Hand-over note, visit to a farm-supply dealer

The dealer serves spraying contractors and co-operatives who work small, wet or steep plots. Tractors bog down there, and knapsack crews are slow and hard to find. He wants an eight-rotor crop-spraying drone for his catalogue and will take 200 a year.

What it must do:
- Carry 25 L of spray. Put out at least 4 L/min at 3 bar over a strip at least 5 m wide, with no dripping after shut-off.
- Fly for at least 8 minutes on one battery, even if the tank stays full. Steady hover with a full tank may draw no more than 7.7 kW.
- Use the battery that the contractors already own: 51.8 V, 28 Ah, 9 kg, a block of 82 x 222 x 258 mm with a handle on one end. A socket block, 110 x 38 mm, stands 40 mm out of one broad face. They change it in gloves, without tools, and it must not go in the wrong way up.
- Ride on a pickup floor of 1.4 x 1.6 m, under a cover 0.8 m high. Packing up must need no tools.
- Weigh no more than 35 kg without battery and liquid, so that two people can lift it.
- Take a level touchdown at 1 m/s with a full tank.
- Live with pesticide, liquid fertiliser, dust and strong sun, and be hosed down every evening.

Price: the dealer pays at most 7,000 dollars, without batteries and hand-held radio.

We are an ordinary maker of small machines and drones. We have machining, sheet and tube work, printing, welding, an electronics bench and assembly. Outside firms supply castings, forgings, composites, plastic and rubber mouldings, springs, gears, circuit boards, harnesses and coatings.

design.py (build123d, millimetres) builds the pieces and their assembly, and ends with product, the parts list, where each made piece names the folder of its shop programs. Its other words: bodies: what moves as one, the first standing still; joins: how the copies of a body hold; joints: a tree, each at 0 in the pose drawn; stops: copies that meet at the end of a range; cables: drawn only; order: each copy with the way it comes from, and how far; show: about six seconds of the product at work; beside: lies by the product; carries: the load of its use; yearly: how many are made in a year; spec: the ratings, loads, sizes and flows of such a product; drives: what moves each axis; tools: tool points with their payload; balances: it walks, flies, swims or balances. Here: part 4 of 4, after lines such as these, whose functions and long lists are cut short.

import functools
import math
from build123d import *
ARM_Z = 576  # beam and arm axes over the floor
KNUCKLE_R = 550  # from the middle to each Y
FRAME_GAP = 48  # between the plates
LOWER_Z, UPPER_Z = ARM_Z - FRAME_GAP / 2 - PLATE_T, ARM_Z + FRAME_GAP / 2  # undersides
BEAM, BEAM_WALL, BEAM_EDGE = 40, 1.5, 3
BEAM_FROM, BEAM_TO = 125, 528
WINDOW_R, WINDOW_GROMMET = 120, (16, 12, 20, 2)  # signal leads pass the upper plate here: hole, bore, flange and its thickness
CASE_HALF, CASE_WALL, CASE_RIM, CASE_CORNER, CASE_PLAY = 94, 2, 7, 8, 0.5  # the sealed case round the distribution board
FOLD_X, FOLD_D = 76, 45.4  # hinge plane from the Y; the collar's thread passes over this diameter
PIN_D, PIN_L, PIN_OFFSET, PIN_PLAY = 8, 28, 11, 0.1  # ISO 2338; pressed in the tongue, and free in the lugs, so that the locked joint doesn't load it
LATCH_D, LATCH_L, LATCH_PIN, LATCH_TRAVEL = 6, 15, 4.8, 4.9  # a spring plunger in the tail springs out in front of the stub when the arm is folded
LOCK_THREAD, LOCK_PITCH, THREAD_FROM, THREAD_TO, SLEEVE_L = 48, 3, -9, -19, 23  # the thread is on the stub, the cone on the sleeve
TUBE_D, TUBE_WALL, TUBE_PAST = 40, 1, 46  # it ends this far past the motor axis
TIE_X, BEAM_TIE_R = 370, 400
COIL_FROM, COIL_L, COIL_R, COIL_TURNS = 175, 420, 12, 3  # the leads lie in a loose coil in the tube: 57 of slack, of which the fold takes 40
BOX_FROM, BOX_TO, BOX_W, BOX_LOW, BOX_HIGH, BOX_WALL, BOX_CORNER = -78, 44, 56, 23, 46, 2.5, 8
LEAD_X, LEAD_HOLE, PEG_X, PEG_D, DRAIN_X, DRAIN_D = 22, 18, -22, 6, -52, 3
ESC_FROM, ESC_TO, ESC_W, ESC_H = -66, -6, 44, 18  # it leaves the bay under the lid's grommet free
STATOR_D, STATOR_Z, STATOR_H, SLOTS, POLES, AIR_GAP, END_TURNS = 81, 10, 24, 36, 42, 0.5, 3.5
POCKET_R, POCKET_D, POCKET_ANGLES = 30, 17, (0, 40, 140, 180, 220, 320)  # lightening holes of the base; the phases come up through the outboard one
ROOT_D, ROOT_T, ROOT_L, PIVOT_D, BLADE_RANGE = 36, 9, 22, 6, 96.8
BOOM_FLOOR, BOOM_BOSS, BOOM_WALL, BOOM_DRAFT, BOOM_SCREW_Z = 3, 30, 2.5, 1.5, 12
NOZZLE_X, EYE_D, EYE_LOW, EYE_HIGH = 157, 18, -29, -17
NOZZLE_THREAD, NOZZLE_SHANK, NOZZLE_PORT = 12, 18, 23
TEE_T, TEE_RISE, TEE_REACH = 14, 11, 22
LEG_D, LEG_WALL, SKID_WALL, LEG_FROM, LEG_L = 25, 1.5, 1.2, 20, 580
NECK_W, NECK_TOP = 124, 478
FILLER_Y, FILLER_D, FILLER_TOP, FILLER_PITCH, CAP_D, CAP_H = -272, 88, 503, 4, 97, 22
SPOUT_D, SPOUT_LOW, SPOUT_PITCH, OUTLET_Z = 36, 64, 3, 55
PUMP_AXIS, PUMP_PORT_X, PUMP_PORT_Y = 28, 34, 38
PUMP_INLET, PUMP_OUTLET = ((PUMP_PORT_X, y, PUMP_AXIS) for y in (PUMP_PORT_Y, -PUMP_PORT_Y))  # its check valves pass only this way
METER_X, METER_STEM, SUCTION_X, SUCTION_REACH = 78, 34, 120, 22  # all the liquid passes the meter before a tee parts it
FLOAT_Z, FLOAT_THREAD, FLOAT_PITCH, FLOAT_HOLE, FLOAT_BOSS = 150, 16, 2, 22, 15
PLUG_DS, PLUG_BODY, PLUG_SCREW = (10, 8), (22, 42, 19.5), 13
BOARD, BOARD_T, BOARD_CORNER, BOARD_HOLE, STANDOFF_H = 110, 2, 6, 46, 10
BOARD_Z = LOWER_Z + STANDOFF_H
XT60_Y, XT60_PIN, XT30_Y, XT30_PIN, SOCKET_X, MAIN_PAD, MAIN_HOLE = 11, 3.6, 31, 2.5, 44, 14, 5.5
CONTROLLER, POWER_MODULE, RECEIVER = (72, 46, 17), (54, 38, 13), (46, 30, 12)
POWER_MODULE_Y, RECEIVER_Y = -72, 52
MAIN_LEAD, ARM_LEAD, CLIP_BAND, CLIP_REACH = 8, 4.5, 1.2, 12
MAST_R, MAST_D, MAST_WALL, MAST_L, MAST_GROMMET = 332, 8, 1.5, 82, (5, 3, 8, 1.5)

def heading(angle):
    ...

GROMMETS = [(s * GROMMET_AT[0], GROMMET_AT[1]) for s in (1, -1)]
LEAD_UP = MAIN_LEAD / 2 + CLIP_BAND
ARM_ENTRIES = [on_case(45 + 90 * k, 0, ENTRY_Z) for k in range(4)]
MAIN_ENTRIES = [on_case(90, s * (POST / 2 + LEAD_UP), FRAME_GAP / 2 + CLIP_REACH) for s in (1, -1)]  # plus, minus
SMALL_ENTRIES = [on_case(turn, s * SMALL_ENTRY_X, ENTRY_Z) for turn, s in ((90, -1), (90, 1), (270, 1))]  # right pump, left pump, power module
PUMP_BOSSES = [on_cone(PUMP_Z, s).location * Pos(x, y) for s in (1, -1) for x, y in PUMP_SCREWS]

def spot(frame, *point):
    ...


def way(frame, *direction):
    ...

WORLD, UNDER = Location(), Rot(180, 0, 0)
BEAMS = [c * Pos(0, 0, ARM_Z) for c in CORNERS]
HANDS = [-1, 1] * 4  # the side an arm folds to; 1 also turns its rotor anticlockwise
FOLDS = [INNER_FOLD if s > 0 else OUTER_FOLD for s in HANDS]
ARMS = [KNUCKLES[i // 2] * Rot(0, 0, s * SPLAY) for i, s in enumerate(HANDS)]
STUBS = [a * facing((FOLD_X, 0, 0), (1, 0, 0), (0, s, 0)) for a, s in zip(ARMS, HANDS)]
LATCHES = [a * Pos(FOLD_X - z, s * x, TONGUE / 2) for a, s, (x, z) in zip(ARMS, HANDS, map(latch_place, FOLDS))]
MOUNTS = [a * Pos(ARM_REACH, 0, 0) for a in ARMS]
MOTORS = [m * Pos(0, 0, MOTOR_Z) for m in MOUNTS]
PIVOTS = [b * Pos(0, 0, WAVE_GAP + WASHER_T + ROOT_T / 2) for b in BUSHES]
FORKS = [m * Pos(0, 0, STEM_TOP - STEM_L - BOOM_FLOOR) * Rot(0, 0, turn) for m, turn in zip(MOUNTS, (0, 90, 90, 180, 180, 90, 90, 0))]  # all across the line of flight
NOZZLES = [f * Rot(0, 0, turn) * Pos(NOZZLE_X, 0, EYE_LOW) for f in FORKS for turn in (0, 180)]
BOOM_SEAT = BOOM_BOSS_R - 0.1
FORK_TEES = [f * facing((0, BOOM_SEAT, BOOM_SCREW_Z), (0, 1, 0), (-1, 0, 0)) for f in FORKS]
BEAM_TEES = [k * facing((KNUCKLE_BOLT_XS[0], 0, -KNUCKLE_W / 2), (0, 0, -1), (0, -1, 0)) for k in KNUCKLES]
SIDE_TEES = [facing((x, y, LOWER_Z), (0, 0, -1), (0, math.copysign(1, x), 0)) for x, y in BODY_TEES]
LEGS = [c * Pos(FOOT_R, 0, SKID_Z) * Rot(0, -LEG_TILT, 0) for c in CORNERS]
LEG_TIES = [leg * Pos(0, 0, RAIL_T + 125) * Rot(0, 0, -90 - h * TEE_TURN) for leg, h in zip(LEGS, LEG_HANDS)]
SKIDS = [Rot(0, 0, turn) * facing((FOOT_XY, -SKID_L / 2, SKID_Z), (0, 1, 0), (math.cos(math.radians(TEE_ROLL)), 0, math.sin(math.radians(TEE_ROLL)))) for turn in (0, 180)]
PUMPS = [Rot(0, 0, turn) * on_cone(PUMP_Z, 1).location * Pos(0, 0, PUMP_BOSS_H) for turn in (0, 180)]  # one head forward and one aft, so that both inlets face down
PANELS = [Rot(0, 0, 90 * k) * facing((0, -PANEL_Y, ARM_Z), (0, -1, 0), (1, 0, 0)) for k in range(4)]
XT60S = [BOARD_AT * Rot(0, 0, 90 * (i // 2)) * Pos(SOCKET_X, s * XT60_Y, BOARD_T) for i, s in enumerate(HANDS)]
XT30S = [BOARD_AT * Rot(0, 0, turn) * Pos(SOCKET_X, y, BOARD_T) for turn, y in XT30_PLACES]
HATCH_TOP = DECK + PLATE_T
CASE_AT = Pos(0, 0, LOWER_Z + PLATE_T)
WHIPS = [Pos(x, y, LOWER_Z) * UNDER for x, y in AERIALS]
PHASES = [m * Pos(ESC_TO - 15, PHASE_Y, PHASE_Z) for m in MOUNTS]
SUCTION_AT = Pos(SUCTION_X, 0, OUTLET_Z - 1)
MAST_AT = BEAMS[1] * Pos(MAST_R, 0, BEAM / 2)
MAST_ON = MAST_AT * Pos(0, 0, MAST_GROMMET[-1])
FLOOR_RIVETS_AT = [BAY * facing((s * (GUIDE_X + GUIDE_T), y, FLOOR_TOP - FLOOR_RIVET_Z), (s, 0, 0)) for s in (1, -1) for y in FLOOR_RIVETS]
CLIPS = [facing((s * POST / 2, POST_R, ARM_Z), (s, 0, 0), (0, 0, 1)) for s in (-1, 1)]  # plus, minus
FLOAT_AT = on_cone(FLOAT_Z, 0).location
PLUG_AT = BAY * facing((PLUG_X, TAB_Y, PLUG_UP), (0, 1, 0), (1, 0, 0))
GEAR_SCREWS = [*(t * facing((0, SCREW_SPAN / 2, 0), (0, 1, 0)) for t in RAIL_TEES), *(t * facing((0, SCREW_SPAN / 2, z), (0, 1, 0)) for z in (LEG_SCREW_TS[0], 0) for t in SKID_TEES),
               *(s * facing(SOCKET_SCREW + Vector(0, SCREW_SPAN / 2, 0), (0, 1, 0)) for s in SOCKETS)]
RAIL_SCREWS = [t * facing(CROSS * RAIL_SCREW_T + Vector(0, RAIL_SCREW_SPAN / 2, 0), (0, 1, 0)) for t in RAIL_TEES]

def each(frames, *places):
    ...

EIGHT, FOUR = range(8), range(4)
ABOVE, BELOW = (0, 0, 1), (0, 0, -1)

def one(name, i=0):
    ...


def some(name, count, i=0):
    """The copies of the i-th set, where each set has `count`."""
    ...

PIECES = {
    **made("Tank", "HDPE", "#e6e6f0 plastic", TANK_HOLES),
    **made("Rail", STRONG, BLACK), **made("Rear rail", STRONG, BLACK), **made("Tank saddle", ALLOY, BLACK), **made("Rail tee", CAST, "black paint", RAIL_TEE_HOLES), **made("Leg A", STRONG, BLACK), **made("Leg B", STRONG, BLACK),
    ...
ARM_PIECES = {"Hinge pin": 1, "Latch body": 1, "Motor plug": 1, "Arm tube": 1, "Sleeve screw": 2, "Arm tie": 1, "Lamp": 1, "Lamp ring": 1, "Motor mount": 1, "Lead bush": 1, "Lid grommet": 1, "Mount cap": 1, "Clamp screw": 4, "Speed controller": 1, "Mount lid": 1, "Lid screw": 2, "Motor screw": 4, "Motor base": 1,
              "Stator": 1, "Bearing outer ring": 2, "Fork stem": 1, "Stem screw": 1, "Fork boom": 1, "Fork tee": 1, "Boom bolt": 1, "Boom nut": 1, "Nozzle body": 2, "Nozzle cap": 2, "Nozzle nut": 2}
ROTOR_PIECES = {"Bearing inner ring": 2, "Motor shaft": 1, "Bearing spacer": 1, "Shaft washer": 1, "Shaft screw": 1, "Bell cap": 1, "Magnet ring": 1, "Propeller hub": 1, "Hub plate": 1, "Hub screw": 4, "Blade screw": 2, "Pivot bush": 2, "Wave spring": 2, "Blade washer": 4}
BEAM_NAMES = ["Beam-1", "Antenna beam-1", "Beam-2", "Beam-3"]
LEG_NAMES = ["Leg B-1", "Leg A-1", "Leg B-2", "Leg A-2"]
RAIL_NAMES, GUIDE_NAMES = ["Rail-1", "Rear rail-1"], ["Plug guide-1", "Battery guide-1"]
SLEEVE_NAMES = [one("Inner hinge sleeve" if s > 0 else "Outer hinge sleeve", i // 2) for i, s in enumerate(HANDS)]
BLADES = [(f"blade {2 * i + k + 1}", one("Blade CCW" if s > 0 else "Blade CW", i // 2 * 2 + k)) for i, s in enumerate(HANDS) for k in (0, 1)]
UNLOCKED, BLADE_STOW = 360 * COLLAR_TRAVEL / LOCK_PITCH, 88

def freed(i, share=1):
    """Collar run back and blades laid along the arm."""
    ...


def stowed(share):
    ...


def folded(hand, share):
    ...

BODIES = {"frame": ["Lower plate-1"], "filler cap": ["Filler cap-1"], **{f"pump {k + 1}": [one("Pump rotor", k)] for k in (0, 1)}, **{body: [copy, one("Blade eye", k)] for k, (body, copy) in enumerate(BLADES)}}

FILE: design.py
JOINTS = [{"name": "filler cap", "type": "screw", "on": "frame", "moves": "filler cap", "at": [0, FILLER_Y, FILLER_TOP], "axis": ABOVE, "pitch": FILLER_PITCH, "range": [0, 1620], "comes_out": True},
          *({"name": f"pump {k + 1}", "type": "hinge", "on": "frame", "moves": f"pump {k + 1}", "at": spot(p, -25, 0, PUMP_AXIS), "axis": way(p, 1, 0, 0)} for k, p in enumerate(PUMPS))]
STOPS_AT = []
for i, s in enumerate(HANDS):
    arm, collar, rotor, latch = (f"{body} {i + 1}" for body in ("arm", "collar", "rotor", "latch"))
    BODIES[arm] = [SLEEVE_NAMES[i], *(copy for name, count in ARM_PIECES.items() for copy in some(name, count, i))]
    BODIES[collar] = [one("Lock collar", i), one("Lock ring", i)]
    BODIES[rotor] = [copy for name, count in ROTOR_PIECES.items() for copy in some(name, count, i)]
    BODIES[latch] = [one("Latch pin", i)]
    # The collar clamps sleeve to stub and so holds an arm open; the latch holds it folded until a thumb presses it in. The collar is a union nut, captive on the arm: after four turns it is off the stub's thread and is slid the rest of the way
    JOINTS += [{"name": f"fold {i + 1}", "type": "hinge", "on": "frame", "moves": arm, "at": spot(ARMS[i], FOLD_X, s * PIN_OFFSET, 0), "axis": [0, 0, s], "range": [0, FOLDS[i]], "after": freed(i), "holds_by": [SLEEVE_NAMES[i], one("Hinge stub", i)]},
               {"name": f"lock {i + 1}", "type": "screw", "on": arm, "moves": collar, "at": spot(STUBS[i], 0, 0, (THREAD_FROM + THREAD_TO) / 2), "axis": way(ARMS[i], 1, 0, 0), "pitch": LOCK_PITCH, "range": [0, UNLOCKED]},
               {"name": latch, "type": "slide", "on": arm, "moves": latch, "at": LATCHES[i].position, "axis": ABOVE, "range": [-0.3, LATCH_TRAVEL], "after": {**freed(i), f"fold {i + 1}": FOLDS[i]}, "holds_by": [one("Latch pin", i), one("Latch body", i)]},
               {"name": rotor, "type": "hinge", "on": arm, "moves": rotor, "at": spot(MOTORS[i], 0, 0, STATOR_Z + STATOR_H / 2), "axis": [0, 0, s]}]
    STOPS_AT += [{"joint": f"fold {i + 1}", "at": at, "between": [SLEEVE_NAMES[i], one("Hinge stub", i)]} for at in (0, FOLDS[i])]
    STOPS_AT += [{"joint": f"lock {i + 1}", "at": at, "between": [one("Lock collar", i), stop]} for at, stop in ((0, SLEEVE_NAMES[i]), (UNLOCKED, one("Sleeve screw", 2 * i)))]
    STOPS_AT += [{"joint": latch, "at": at, "between": [one("Latch pin", i), one("Latch body", i)]} for at in (-0.3, LATCH_TRAVEL)]
    for k in (2 * i, 2 * i + 1):
        body, blade = BLADES[k]
        JOINTS.append({"name": body, "type": "hinge", "on": rotor, "moves": body, "at": PIVOTS[k].position, "axis": ABOVE, "range": [-BLADE_RANGE, BLADE_RANGE], "holds_by": [one("Blade washer", 2 * k), blade]})
        STOPS_AT += [{"joint": body, "at": at, "between": [blade, one("Propeller hub", i)]} for at in (-BLADE_RANGE, BLADE_RANGE)]

JOINS = [
    *([fitting, "Tank-1", "weld"] for fitting in ("Filler neck-1", "Spout-1", "Float boss-1", *some("Pump boss", 8))),  # spin-welded
    ["Flow meter-1", "Outlet-1", "press"], ["Suction tee-1", "Flow meter-1", "press"],  # a push-in port holds the stem by its collet and seals it by its O-ring
    *([one("Foot", k), one("Skid", k // 2), "press"] for k in FOUR), *([one("Leg tie", k), LEG_NAMES[k], "tie"] for k in FOUR),
    # Like beams and arms, the gear's tubes are bonded in their seats with epoxy, which cures once the deck is bolted down; the cross screws clock them
    *([one(seat, k), tube_name, "glue"] for k, (rail, skid) in enumerate(((1, 0), (1, 1), (0, 1), (0, 0))) for seat, tube_name in (
        ("Leg socket", LEG_NAMES[k]), ("Rail tee", LEG_NAMES[k]), ("Skid tee", LEG_NAMES[k]), ("Rail tee", RAIL_NAMES[rail]), ("Skid tee", one("Skid", skid)))),
    *([one("Socket dowel", k), one("Leg socket", k // 2), "press"] for k in EIGHT), *([one("Beam tie", k), BEAM_NAMES[k], "tie"] for k in FOUR),
    *(join for k in EIGHT for join in ([one("Root block", k), BEAM_NAMES[k // 2], "glue"], [one("Beam dowel", k), one("Root block", k), "press"])), *([one("Knuckle", k), BEAM_NAMES[k], "glue"] for k in FOUR),
    *([one("Standoff", k), "Lower plate-1", "press"] for k in FOUR), *([one("Guide nut", k), GUIDE_NAMES[k // 2], "press"] for k in FOUR), *([nut, "Upper plate-1", "press"] for nut in some("Hatch nut", 8)),  # self-clinching
    *([grommet, "Lower plate-1", "snap"] for grommet in some("Grommet", 2)), *([grommet, "Upper plate-1", "snap"] for grommet in some("Window grommet", 4)),
    ["Board case-1", "Lower plate-1", "glue"], ["Pack keeper-1", "Lower plate-1", "glue"], ["Hatch gasket-1", "Board case-1", "glue"],  # the case on a bead of sealant; the foam is self-adhesive
    *([entry, "Board case-1", "snap"] for entry in some("Arm entry", 4) + some("Main entry", 2) + some("Small entry", 3)),
    ["Main plug-1", "Battery pack-1", "press"],  # this plug, like the XT and MR ones, grips by its sprung contacts
    *(join for size, count in (("XT60", 8), ("XT30", 3)) for k in range(count) for join in ([one(f"{size} socket", k), "Distribution board-1", "solder"], [one(f"{size} plug", k), one(f"{size} socket", k), "press"])),
    *([module, "Hatch-1", "glue"] for module in ("Flight controller-1", "Power module-1", "Receiver-1")),  # on double-sided foam tape, which damps them and peels off
    ["Antenna-1", "Mast-1", "glue"], ["Mast grommet-1", "Antenna beam-1", "snap"],
    *([rivet, "Antenna beam-1", "stake"] for rivet in some("Mast rivet", 2)), *([rivet, "Bay floor-1", "stake"] for rivet in some("Floor rivet", 6)),  # blind rivets, swollen by their mandrels
    ["Battery pin-1", "Plug guide-1", "snap"],  # its balls lock behind the far guide, and only its button lets them in
    *([one("Speed controller", i), one("Motor mount", i), "glue"] for i in EIGHT),  # on heat-conducting tape, so that the box cools it
    *([one(a, i), one(b, i), how] for i in EIGHT for a, b, how in (
        ("Lock ring", "Lock collar", "press"), ("Fork stem", "Mount cap", "glue"), ("Motor plug", "Speed controller", "press"), ("Arm tie", "Arm tube", "tie"), ("Lamp ring", "Lamp", "press"), ("Lamp ring", "Arm tube", "press"),
        ("Mount cap", "Arm tube", "clamp"), ("Lead bush", "Motor mount", "press"), ("Lid grommet", "Mount lid", "snap"),
        ("Stator", "Motor base", "glue"), ("Motor shaft", "Bell cap", "press"), ("Magnet ring", "Bell cap", "glue"))),
    *([one(piece, i), SLEEVE_NAMES[i], how] for i in EIGHT for piece, how in (("Hinge pin", "press"), ("Latch body", "glue"), ("Arm tube", "glue"))),  # the plunger is set flush with retaining compound
    *([blade, one("Blade eye", k), "overmould"] for k, (_, blade) in enumerate(BLADES)),
    *([one("Hinge stub", i), one("Knuckle", i // 2), "glue"] for i in EIGHT),
    *([one("Bearing outer ring", k), one("Motor base", k // 2), "press"] for k in range(16)),  # with retaining compound, which holds when the tower is hot
]


# ---- order of assembly
def put(names, direction=None, travel=60, **more):
    return {"put": [names] if isinstance(names, str) else list(names), **({"from": list(direction), "travel": travel} if direction is not None else {}), **more}


def along(names, frames, direction=ABOVE, travel=60):
    return [put(name, way(frame, *direction), travel) for name, frame in zip(names, frames)]


def group(name, steps, direction=None, travel=60, **more):
    return [{"group": name, "steps": steps}, put("@" + name, direction, travel, **more)]


def rail_steps(k):
    corners = ((2, 3), (1, 0))[k]
    return [put(RAIL_NAMES[k]), *(put(saddle, (side, 0, 0), 130) for saddle, side in zip(some("Tank saddle", 2, k), (-1, 1))), *(put(one("Rail tee", c), (side, 0, 0), 40) for c, side in zip(corners, (-1, 1))),
            *(put(one("Rail screw", c), way(RAIL_SCREWS[c], *ABOVE), 35) for c in corners)]


def beam_steps(k):
    steps = [put(BEAM_NAMES[k]), *along(some("Root block", 2, k)[::-1], [BEAMS[k]] * 2, (-1, 0, 0), 130), put(some("Beam dowel", 2, k), ABOVE, 12), put(one("Knuckle", k), way(BEAMS[k], 1, 0, 0)),
             put([one("Knuckle bolt long", k), one("Knuckle bolt", k)], ABOVE, 75), put(one("Hose tee", k), BELOW, 25), put([one("Knuckle nut", k), one("Knuckle nut", 4 + k)], BELOW, 15)]
    for i in (2 * k, 2 * k + 1):
        steps += [put(one("Hinge stub", i), way(ARMS[i], 1, 0, 0), 40), put(one("Stub screw", 2 * i), ABOVE, 12), put(one("Stub screw", 2 * i + 1), BELOW, 12)]
    return steps


def drive_steps(i):
    rings = lambda k: [one("Bearing outer ring", 2 * i + k), one("Bearing inner ring", 2 * i + k)]
    bell = [put(one("Bell cap", i)), put(one("Motor shaft", i), ABOVE, 50), put(one("Magnet ring", i), BELOW, 15)]
    motor = [put(one("Motor base", i)), put(rings(0), BELOW, 15), put(one("Bearing spacer", i), ABOVE, 30), put(rings(1), ABOVE, 15), put(one("Stator", i), ABOVE, 35), *group(f"bell {i + 1}", bell, ABOVE, 45),
             put(one("Shaft washer", i), BELOW, 8), put(one("Shaft screw", i), BELOW, 15), *group(f"lid {i + 1}", [put(one("Mount lid", i)), put(one("Lid grommet", i), ABOVE, 12)], BELOW, 10)]
    return [put(one("Motor mount", i)), put([one("Speed controller", i), one("Lead bush", i)], ABOVE, 35), put(one("Motor plug", i), path=[list(way(ARMS[i], 1, 0, 0) * 10), [0, 0, 25]]),
            *group(f"motor {i + 1}", motor, ABOVE, 15), put(some("Lid screw", 2, i), ABOVE, 12), put(some("Motor screw", 4, i), BELOW, 35)]


def fork_steps(i):
    rear = way(FORKS[i], 0, 1, 0)
    nozzles = [step for k in (2 * i, 2 * i + 1) for step in (put(one("Nozzle body", k), BELOW, 25), put(one("Nozzle nut", k), ABOVE, 15),
                                                            put(one("Nozzle cap", k), BELOW, 15, turn={"at": spot(NOZZLES[k], 0, 0, 0), "axis": ABOVE, "angle": 90}))]
    return [put(one("Fork boom", i)), put(one("Fork stem", i), ABOVE, 35), put(one("Fork tee", i), rear, 15), put(one("Boom bolt", i), rear, 55), put(one("Boom nut", i), -rear, 12), *nozzles]


def arm_steps(i):
    out = way(ARMS[i], 1, 0, 0)
    sleeve = [put(SLEEVE_NAMES[i]), put([one("Latch body", i), one("Latch pin", i)], ABOVE, 35)]
    collar = [put(one("Lock collar", i)), put(one("Lock ring", i), out, 8)]
    return [*group(f"sleeve {i + 1}", sleeve, out, 30), put(one("Hinge pin", i), ABOVE, 40), *group(f"lock collar {i + 1}", collar, path=[list(out * 12), list(out * 100)], lead=LOCK_PITCH, at=STUBS[i].position), put(one("Arm tube", i), out, 60),
            *group(f"lamp {i + 1}", [put(one("Lamp", i)), put(one("Lamp ring", i), -out, 8)], out, 15)]


BOARD_STEPS = [put("Distribution board-1"), put(some("XT60 socket", 8) + some("XT30 socket", 3), ABOVE, 10)]
BAY_STEPS = [put("Bay floor-1"), *group("right guide", [put("Plug guide-1"), put(some("Guide nut", 2), BELOW, 8), put("Main plug-1", (0, 1, 0), 15), put(some("Plug screw", 2), (0, -1, 0), 12)], (1, 0, 0), 15),
             *group("left guide", [put("Battery guide-1"), put(some("Guide nut", 2, 1), BELOW, 8)], (-1, 0, 0), 15), *along(some("Floor rivet", 6), FLOOR_RIVETS_AT, travel=12)]
CASE_STEPS = [put("Board case-1"), *along(some("Arm entry", 4) + some("Main entry", 2) + some("Small entry", 3), ARM_ENTRIES + MAIN_ENTRIES + SMALL_ENTRIES, travel=8), put("Hatch gasket-1", ABOVE, 8)]

DECK_STEPS = [put("Lower plate-1"), put(some("Standoff", 4), BELOW, 15), put(some("Grommet", 2), ABOVE, 10), put(some("Spacer post", 12), ABOVE, 10), put(some("Post screw", 12), BELOW, 12),
              put("Pack keeper-1", BELOW, 10), put(some("Keeper screw", 2), BELOW, 25), put(some("Keeper nut", 2), ABOVE, 10), put(some("Aerial", 2), BELOW, 12), put(some("Aerial nut", 2), ABOVE, 10),
              *group("bay", BAY_STEPS, BELOW, 30), put(some("Guide screw", 4), ABOVE, 12),
              put(some("Tee screw", 2), ABOVE, 30), put(["Hose tee-5", "Hose tee-6"], BELOW, 30), put(some("Tee nut", 2), BELOW, 15),
              *group("board", BOARD_STEPS, ABOVE, 15), put(some("Board screw", 4), ABOVE, 12), *along(some("XT60 plug", 8) + some("XT30 plug", 3), XT60S + XT30S, (1, 0, 0), 12),
              *along([*some("Lead clip", 2), "Clip screw-1", "Clip nut-1"], CLIPS * 2, travel=30), *group("case", CASE_STEPS, ABOVE, 55)]
ORDER = [
    put("Tank-1"), put("Filler neck-1", ABOVE, 8), put("Spout-1", BELOW, 8), put("Float boss-1", way(FLOAT_AT, *ABOVE), 8), *along(some("Pump boss", 8), PUMP_BOSSES, travel=10),
    *(step for k, p in enumerate(PUMPS) for step in (put([one("Pump", k), one("Pump rotor", k)], way(p, *ABOVE), 20), put(some("Pump screw", 4, k), way(p, *ABOVE), 16))),
    put("Outlet-1", BELOW, 50), put("Flow meter-1", (1, 0, 0), 20), put("Suction tee-1", (1, 0, 0), 20), put("Float switch-1", way(FLOAT_AT, *ABOVE), 65), put("Filler cap-1", ABOVE, 25),
    *(step for k in (0, 1) for step in group(f"rail {k + 1}", rail_steps(k), BELOW, 30)),
    put(some("Ear sleeve", 4), ABOVE, 35), put(some("Ear washer", 4), ABOVE, 8), put(some("Saddle screw", 4), ABOVE, 75), put(some("Saddle nut", 4), BELOW, 15),
    *along(LEG_NAMES, LEGS, BELOW, 320), *along(some("Leg screw", 4), GEAR_SCREWS, travel=40), *along(some("Skid tee", 4), LEGS, BELOW, 45), *along(some("Leg screw", 4, 1), GEAR_SCREWS[4:], travel=40),
    put(some("Skid", 2), (0, 1, 0), 800), *along(some("Leg screw", 4, 2), GEAR_SCREWS[8:], travel=40), *along(some("Foot", 4), each(SKIDS, UNDER, WORLD), travel=30),
    *along(some("Leg socket", 4), LEGS, travel=45), *along(some("Leg screw", 4, 3), GEAR_SCREWS[12:], travel=40), put(some("Socket dowel", 8), ABOVE, 10),
    *group("deck", DECK_STEPS, ABOVE, 260), put(some("Floor screw", 2), ABOVE, 35), put(some("Floor nut", 2), BELOW, 15), *(step for k in FOUR for step in group(f"beam {k + 1}", beam_steps(k), ABOVE, 30)),
    *group("upper deck", [put("Upper plate-1"), put(some("Window grommet", 4), ABOVE, 10), put(some("Hatch nut", 8), BELOW, 8)], ABOVE, 20),
    put(some("Frame bolt", 16), ABOVE, 65), put(some("Post screw", 12, 1), ABOVE, 12),
    *(step for i in EIGHT for step in arm_steps(i)), put(some("Sleeve screw", 16)[::2], ABOVE, 10), put(some("Sleeve screw", 16)[1::2], BELOW, 10),
    *(step for i in EIGHT for step in group(f"drive {i + 1}", drive_steps(i), ABOVE, 25)), put(some("Mount cap", 8), BELOW, 25), put(some("Clamp screw", 32), BELOW, 25),
    *(step for i in EIGHT for step in group(f"fork {i + 1}", fork_steps(i), BELOW, 25)), *along(some("Stem screw", 8), MOUNTS, (0, -1, 0), 30), put(some("Arm tie", 8) + some("Beam tie", 4) + some("Leg tie", 4), in_place="tied"),
    *group("hatch", [put("Hatch-1"), put(some("Canopy post", 2), ABOVE, 10), put(some("Canopy screw", 2), BELOW, 14)], ABOVE, 15), put(some("Hatch screw", 8), ABOVE, 12),
    put(["Flight controller-1", "Power module-1", "Receiver-1", "Mast grommet-1"], ABOVE, 10), put("Mast foot-1", ABOVE, 10), put(some("Mast rivet", 2), ABOVE, 14), put("Mast-1", ABOVE, 20), put("Mast screw-1", way(MAST_AT, 0, 1, 0), 8), put("Antenna-1", ABOVE, 15),
    *group("nose", [put("Nose panel-1"), put("Camera-1", (0, -1, 0), 28), put("Camera nut-1", (0, 1, 0), 25)], (0, -1, 0), 30), *along(some("Skirt panel", 3), PANELS[1:], travel=15),
    *(put(some("Panel screw", 2, k), way(p, *ABOVE), 12) for k, p in enumerate(PANELS)),
    put("Canopy-1", ABOVE, 100), put(some("Canopy screw", 2, 1), ABOVE, 14),
    put(some("Propeller hub", 8), ABOVE, 10), put(some("Pivot bush", 16), ABOVE, 15), put(some("Wave spring", 16), ABOVE, 15), put(some("Blade washer", 32)[::2], ABOVE, 15),
    *(step for k, (body, blade) in enumerate(BLADES) for step in group(f"moulded {body}", [put(one("Blade eye", k)), put(blade, ABOVE, 15)], ABOVE, 15)), put(some("Blade washer", 32)[1::2], ABOVE, 10),
    put(some("Hub plate", 8), ABOVE, 10), put(some("Hub screw", 32), ABOVE, 35), put(some("Blade screw", 16), ABOVE, 30),
    put("Battery pack-1", (0, 1, 0), 330), put("Battery pin-1", (-1, 0, 0), 100),
    put("Battery pack-2", (-1, 0, 0), 50), put("Battery pack-3", (1, 0, 0), 50), put("Radio-1", (0, -1, 0), 100),
]


# ---- leads and hoses
def lead(d, finish, *stations):
    """Each station: body, frame, point, direction."""
    return {"d": d, "finish": finish, "through": [[body, spot(frame, *point), way(frame, *direction)] for body, frame, point, direction in stations]}


def fixed(point, direction, frame=WORLD):
    return "frame", frame, point, direction


OUT, BACK, HOSE = (1, 0, 0), (-1, 0, 0), "#e4e8dc plastic"
TEE_RUN, TEE_MID = TEE_RISE + 2, TEE_T / 2
LOOM_Y = 10.5  # at the fold the leads lie on the side away from the pin, in braided sleeving, and bend round the tail's rounded tip
CABLES = []


def over_window(beam, x, y, down=True):
    """Over the hatch's edge and through the grommet before a beam's mouth."""
    sense = 1 if down else -1
    return [fixed((WINDOW_R - 22, 2 * y, HATCH_TOP + 12 - ARM_Z), (sense, 0, 0), beam), fixed((WINDOW_R + x, y, FRAME_GAP / 2 + 1), (0, 0, -sense), beam)][::sense]


for i, s in enumerate(HANDS):
    arm, beam, mount, fork = f"arm {i + 1}", BEAMS[i // 2], MOUNTS[i], FORKS[i]

    def through_arm(y, z, across):
        """From the beam's mouth to the controller, at (y, z) from the middle of the loom; `across`: its place in the mount's bush."""
        far, turn = y - s * LOOM_Y, 2 * math.pi * COIL_TURNS * COIL_R / COIL_L
        coil = [(arm, ARMS[i], (COIL_FROM + COIL_L * a / (360 * COIL_TURNS), y - s * COIL_R * heading(a).X, z + COIL_R * heading(a).Y), (1, s * turn * heading(a).Y, turn * heading(a).X)) for a in range(0, 360 * COIL_TURNS + 1, 90)]
        return [*(fixed((r, y + s * XT60_Y, z), OUT, beam) for r in (BEAM_FROM + 25, KNUCKLE_R - 30)), fixed((28, y - s * 4, z), OUT, ARMS[i]), fixed((FOLD_X - 6, far, z), OUT, ARMS[i]),
                *((arm, ARMS[i], (FOLD_X + x, far, z), OUT) for x in (6, 60)), *coil,
                (arm, mount, (0, across, -4), OUT), *((arm, mount, (LEAD_X, across, up), ABOVE) for up in (16, 26)), (arm, mount, (ESC_TO, across + 12, 39), BACK)]

    for colour, pin, z, across in (("red", XT60_PIN, 2.3, 4.6), ("black", -XT60_PIN, -2.3, 0)):
        CABLES.append(lead(ARM_LEAD, f"{colour} rubber", fixed((23, pin, 4), OUT, XT60S[i]), fixed((s * XT60_Y + pin, 0, CASE_WALL / 2), ABOVE, CASE_AT * ARM_ENTRIES[i // 2]), *through_arm(0, z, across)))
    side = 1 if i // 2 in (0, 3) else -1
    port = (side * CONTROLLER[0] / 2, (4, 12, 12, 4, -4, -12, -12, -4)[i], HATCH_TOP + 9)
    CABLES.append(lead(2.5, "white plastic", fixed(port, (side, 0, 0)), *over_window(beam, 1.5, 3.5 * s), *through_arm(-3 * s, 0, -3.6)))
    for k, (x, y, _) in enumerate(heading(a) * 2.1 for a in (300, 60, 180)):  # motor phases, with a loop that lets the lid be held aside for plugging
        CABLES.append(lead(3.5, "black rubber", (arm, PHASES[i], (23, 5.5 * (k - 1), 4), OUT), (arm, mount, (22, -19 + 3.6 * k, 32), OUT), (arm, mount, (38 - 3.6 * k, -8, 32), (0.1, 1, 0.1)),
                           (arm, mount, (POCKET_R + x, y, BOX_HIGH - 2), ABOVE), (arm, MOTORS[i], (POCKET_R + x, y, STATOR_Z - END_TURNS), ABOVE)))
    CABLES.append(lead(2, "grey plastic", (arm, mount, (ESC_TO, 5, 35), OUT), *((arm, mount, (LEAD_X - 4.5, 0, z), BELOW) for z in (27, 18)), (arm, mount, (TUBE_PAST - 10, 0, 9), OUT)))
    CABLES.append(lead(8, HOSE, fixed((-s * TEE_REACH, TEE_RUN, TEE_MID), (-s, 0, 0), BEAM_TEES[i // 2]), fixed((20, s * 75, -52), (1, -0.1 * s, -0.1), ARMS[i]),
                       (arm, ARMS[i], (TIE_X, 0, -TUBE_D / 2 - 4.2), OUT), (arm, mount, (-110, 0, -27), OUT), (arm, FORK_TEES[i], (0, TEE_RUN + TEE_REACH, TEE_MID), (0, -1, 0))))
    for side in (1, -1):
        CABLES.append(lead(6, HOSE, (arm, fork, (side * TEE_REACH, BOOM_SEAT + TEE_MID, BOOM_SCREW_Z + TEE_RUN), (side, 0, 0)), (arm, fork, (side * 115, 8, 30), (side, -0.15, -0.05)), (arm, fork, (side * NOZZLE_X, 0, EYE_LOW + NOZZLE_PORT), BELOW)))

IN_TIE = (0, -LEG_D / 2 - 4.2, 0)
UNDER_BEAM = (BEAM_TIE_R, 0, -BEAM / 2 - 4.2)
BEHIND_OUTLET = [fixed((72, 62, OUTLET_Z), BACK), fixed((-32, 22, OUTLET_Z), (-1, -0.3, 0.1))]
SUCTION_LOOP = [fixed((116, -50, 66), (-0.3, -1, 1.1)), fixed((113, -60, 92), ABOVE), fixed((120, -46, 123), (0.6, 1, 0.9))]  # wide, so that the hose doesn't kink
OVER_LEADS = [fixed((-230, 0, 230), (-0.3, -1, 0.3))]
for k, s in enumerate((1, -1)):
    pump, tee, front, rear, (x, y) = PUMPS[k], SIDE_TEES[k], (3, 2)[k], (0, 1)[k], GROMMETS[k]
    CABLES += [
        lead(12, HOSE, fixed((0, -s * SUCTION_REACH, 0), (0, -s, 0), SUCTION_AT), *(SUCTION_LOOP if s > 0 else BEHIND_OUTLET), fixed(PUMP_INLET, (0, -1, 0), pump)),
        lead(8, HOSE, fixed(PUMP_OUTLET, (0, -1, 0), pump), *([] if s > 0 else OVER_LEADS), fixed((s * 232, -130, 272), (0.2 * s, -1, 0.7)), fixed((s * 218, -190, 340), (-0.4 * s, 0.1, 1)), fixed(IN_TIE, ABOVE, LEG_TIES[front]),
             fixed((s * 156, -125, 495), (0, 0.5, 1)), fixed((-s * TEE_REACH, TEE_RUN, TEE_MID), (s, 0, 0), tee)),
        lead(8, HOSE, fixed((s * TEE_REACH, TEE_RUN, TEE_MID), (s, 0, 0), tee), fixed((s * 205, 150, 532), (0.4 * s, 1, 0)), fixed((330, 0, -27), OUT, BEAMS[rear]), fixed(UNDER_BEAM, OUT, BEAMS[rear]), fixed((0, TEE_RUN + TEE_REACH, TEE_MID), (0, -1, 0), BEAM_TEES[rear])),
        lead(8, HOSE, fixed((0, TEE_RUN + TEE_REACH, TEE_MID), (0, 1, 0), tee), fixed((s * 218, -80, 532), (0.2 * s, -1, 0)), fixed((335, 0, -28), OUT, BEAMS[front]), fixed(UNDER_BEAM, OUT, BEAMS[front]), fixed((0, TEE_RUN + TEE_REACH, TEE_MID), (0, -1, 0), BEAM_TEES[front]))]

    def up_rear_leg(shift):
        return [fixed((s * 232, 130, 272 + shift), (0.2 * s, 1, 0.7)), fixed((s * (218 + shift), 190, 340), (-0.4 * s, -0.1, 1)), *(fixed((0.8 * shift, IN_TIE[1], z), ABOVE, LEG_TIES[rear]) for z in (-30, 0)),
                fixed((s * 142, 140, 448 + shift), (-s, 0, 0.8)), fixed((s * 104, 166 + shift, 497), (-0.6 * s, 0.4, 1)), fixed((x + 6.5 * s, y + shift, LOWER_Z + 1), ABOVE)]

    def to_controller(y, port):
        return [fixed((s * 60, 136 + y, 578), (0.1 * s, -1, 0)), *over_window(BEAMS[rear], -3.5, y, down=False), fixed((s * port, CONTROLLER[1] / 2, HATCH_TOP + 9), (0, -1, 0))]

    CABLES += [lead(4, "black rubber", fixed((-22, -25, PUMP_AXIS), (0, -1, 0), pump), *up_rear_leg(0), fixed((s * 44, 140, 572), (-0.6 * s, -1, 0)), fixed((0, 0, CASE_WALL / 2), BELOW, CASE_AT * SMALL_ENTRIES[k]), fixed((23, 0, 2.5), BACK, XT30S[k])),
               lead(2.5, "white plastic", fixed((-28, -25, PUMP_AXIS), (0, -1, 0), pump), *up_rear_leg(-3.4), *to_controller(-1.4, 31))]
    sensor = fixed((METER_X, 12, OUTLET_Z + 11), (0, 1, 0)) if s > 0 else fixed((0, 0, FLOAT_BOSS + 9), ABOVE, FLOAT_AT)
    CABLES.append(lead(2.5, "grey plastic", sensor, fixed((s * 140, 100, 170), (s, 0.3, 1)), *up_rear_leg(3.4), *to_controller(1.4, 27)))
    CABLES.append(lead(1.8, "black plastic", fixed((0, 0, -9), BELOW, WHIPS[k]), fixed((s * 78, 150, 586), (-0.3 * s, -1, 0)), *over_window(BEAMS[rear], -1, 0, down=False), fixed((s * RECEIVER[0] / 2, RECEIVER_Y + 6, HATCH_TOP + 6), (-s, 0, 0))))
for colour, s, entry, clip in zip(("red", "black"), (1, -1), MAIN_ENTRIES, CLIPS):
    x, y = GROMMETS[0]
    CABLES.append(lead(MAIN_LEAD, f"{colour} rubber", fixed((0, -PLUG_BODY[1] / 2, PLUG_BODY[2] / 2 + 4.5 * s), (0, -1, 0), PLUG_AT), fixed((x - 3, y + 4.5 * s, LOWER_Z + 2), ABOVE), fixed((28 - 9 * s, 162 + 8 * s, 588), (-1, -0.6, 0)),
                       *(fixed((CLIP_REACH, s * t, LEAD_UP), (0, -s, 0), clip) for t in (8, -8)), fixed((0, 0, CASE_WALL / 2), BELOW, CASE_AT * entry),
                       fixed((-s * MAIN_PAD, 34, 588), (0, -1, 0)), fixed((-s * MAIN_PAD, 0, BOARD_Z + BOARD_T), BELOW)))
CABLES += [
    lead(4, "black rubber", fixed((23, 0, 2.5), OUT, XT30S[2]), fixed((0, 0, CASE_WALL / 2), ABOVE, CASE_AT * SMALL_ENTRIES[2]), fixed((52, -112, 572), (1, 0.1, 0.1)), *over_window(BEAMS[3], -3, 0, down=False),
         fixed((POWER_MODULE[0] / 2, POWER_MODULE_Y, HATCH_TOP + 7), BACK)),
    lead(4, "grey plastic", fixed((18, POWER_MODULE_Y + POWER_MODULE[1] / 2, HATCH_TOP + 7), (0, 1, 0)), fixed((18, -CONTROLLER[1] / 2, HATCH_TOP + 7), (0, 1, 0))),
    lead(3, "grey plastic", fixed((11, RECEIVER_Y - RECEIVER[1] / 2, HATCH_TOP + 6), (0, -1, 0)), fixed((11, CONTROLLER[1] / 2, HATCH_TOP + 6), (0, -1, 0))),
    lead(3, "black rubber", fixed((0, 0, MAST_L), BELOW, MAST_ON), fixed((0, 0, -4), BELOW, MAST_AT), fixed((MAST_R - 16, 0, 3), BACK, BEAMS[1]), fixed((BEAM_FROM + 12, 0, 6), BACK, BEAMS[1]),
         *over_window(BEAMS[1], 2.5, 0, down=False), fixed((-CONTROLLER[0] / 2, 18, HATCH_TOP + 12), OUT)),
    lead(3, "black rubber", fixed((0, 0, -22), BELOW, PANELS[0]), fixed((-50, -124, 578), (-1, 0.8, 0)), *over_window(BEAMS[2], -3, 0, down=False), fixed((-62, 0, HATCH_TOP + 22), (0, 1, 0)),
         fixed((-RECEIVER[0] / 2, RECEIVER_Y - 6, HATCH_TOP + 6), OUT)),
]

product = {
    "name": "Eight-rotor crop-spraying drone, 25 L",
    "yearly": 200,
    "pieces": PIECES,
    "bodies": BODIES,
    "joins": JOINS,
    "joints": JOINTS,
    "stops": STOPS_AT,
    "drives": [*({"joint": f"rotor {i + 1}", "by": [one("Stator", i), one("Magnet ring", i)], "rated": 3, "peak": 5, "speed": 4300 * 6} for i in EIGHT),
               *({"joint": f"pump {k + 1}", "by": [one("Pump", k), one("Pump rotor", k)], "rated": 0.15, "peak": 0.3, "speed": 3000 * 6} for k in (0, 1))],
    "tools": [{"on": "Tank-1", "at": [0, -20, 320], "payload_kg": 25}],
    "balances": True,  # it flies: 75 N a rotor at 3,000 rpm carry it full, and peak torque gives 140 N
    # 51.8 V: flight pack, its switch and fuse, the blind-mate plug, two 6 AWG leads, the coated distribution board in its sealed case; 150 A in hover, 400 A for seconds.
    #   Each motor: XT60, 12 AWG red and black through beam, knuckle, fold and tube to its 80 A controller (18 A, 50 A peak), then an MR60 plug and three phases; no brake, no encoder.
    #   Each pump, with its own driver: 5 A fuse in a holder, XT30 and a two-core lead down a rear leg, 1.2 A. Power module: the same fuse and plug, and a two-core lead, 0.5 A.
    # 5 V 4 A: power module to flight controller, and from there in one multicore lead each to air unit, antenna, flow meter and float switch. Each lamp is fed by its speed controller.
    # a coaxial lead runs to each whip.
    # White leads carry the throttle to controllers and pumps. There is no wired stop: the radio disarms, a controller without its signal stops, and the pack's switch isolates, as does drawing the pack.
    # Liquid: strainer, flow meter, tee, 12 mm hoses to both pumps, 8 mm hoses and tees to the forks, 6 mm loops to the nozzles.
    "cables": CABLES,
    "order": ORDER,
    "show": [{"move": stowed(1), "seconds": 0.6}, *({"move": folded(hand, 1), "seconds": 0.6} for hand in (1, -1)),
             *({"move": {f"latch {i + 1}": out for i in EIGHT}, "seconds": 0.2} for out in (LATCH_TRAVEL, 0)),
             *({"move": folded(hand, 0), "seconds": 0.6} for hand in (-1, 1)), {"move": stowed(0), "seconds": 0.6},
             {"move": {**{f"rotor {i + 1}": 2160 for i in EIGHT}, "pump 1": 2160, "pump 2": 2160}, "seconds": 3, "steady": True}],
    "beside": ["Battery pack-2", "Battery pack-3", "Radio-1"],
    "carries": [{"on": ["Tank-1"], "newtons": 250}],
    "spec": {"grams": 23500 + 9000,  # estimates: the dry airframe and its flight pack
             "volts": 51.8, "watts": 7700,
             "loads": [{"on": one("Motor base", i), "newtons": 150, "way": ABOVE} for i in (0, 1)],  # thrust at top speed, alike on every beam
             "flows": [*({"of": "water", "bar": 0.05, "in": [0, FILLER_Y, NECK_TOP], "out": spot(SUCTION_AT, 0, y, 0), "bore": 6} for y in (-18, 18)),  # from the tank through the meter to each pump's hose
                       {"of": "water", "bar": 3, "in": spot(NOZZLES[0], 0, 0, 15), "out": spot(NOZZLES[0], 0, 0, -57), "bore": 1}]},
}
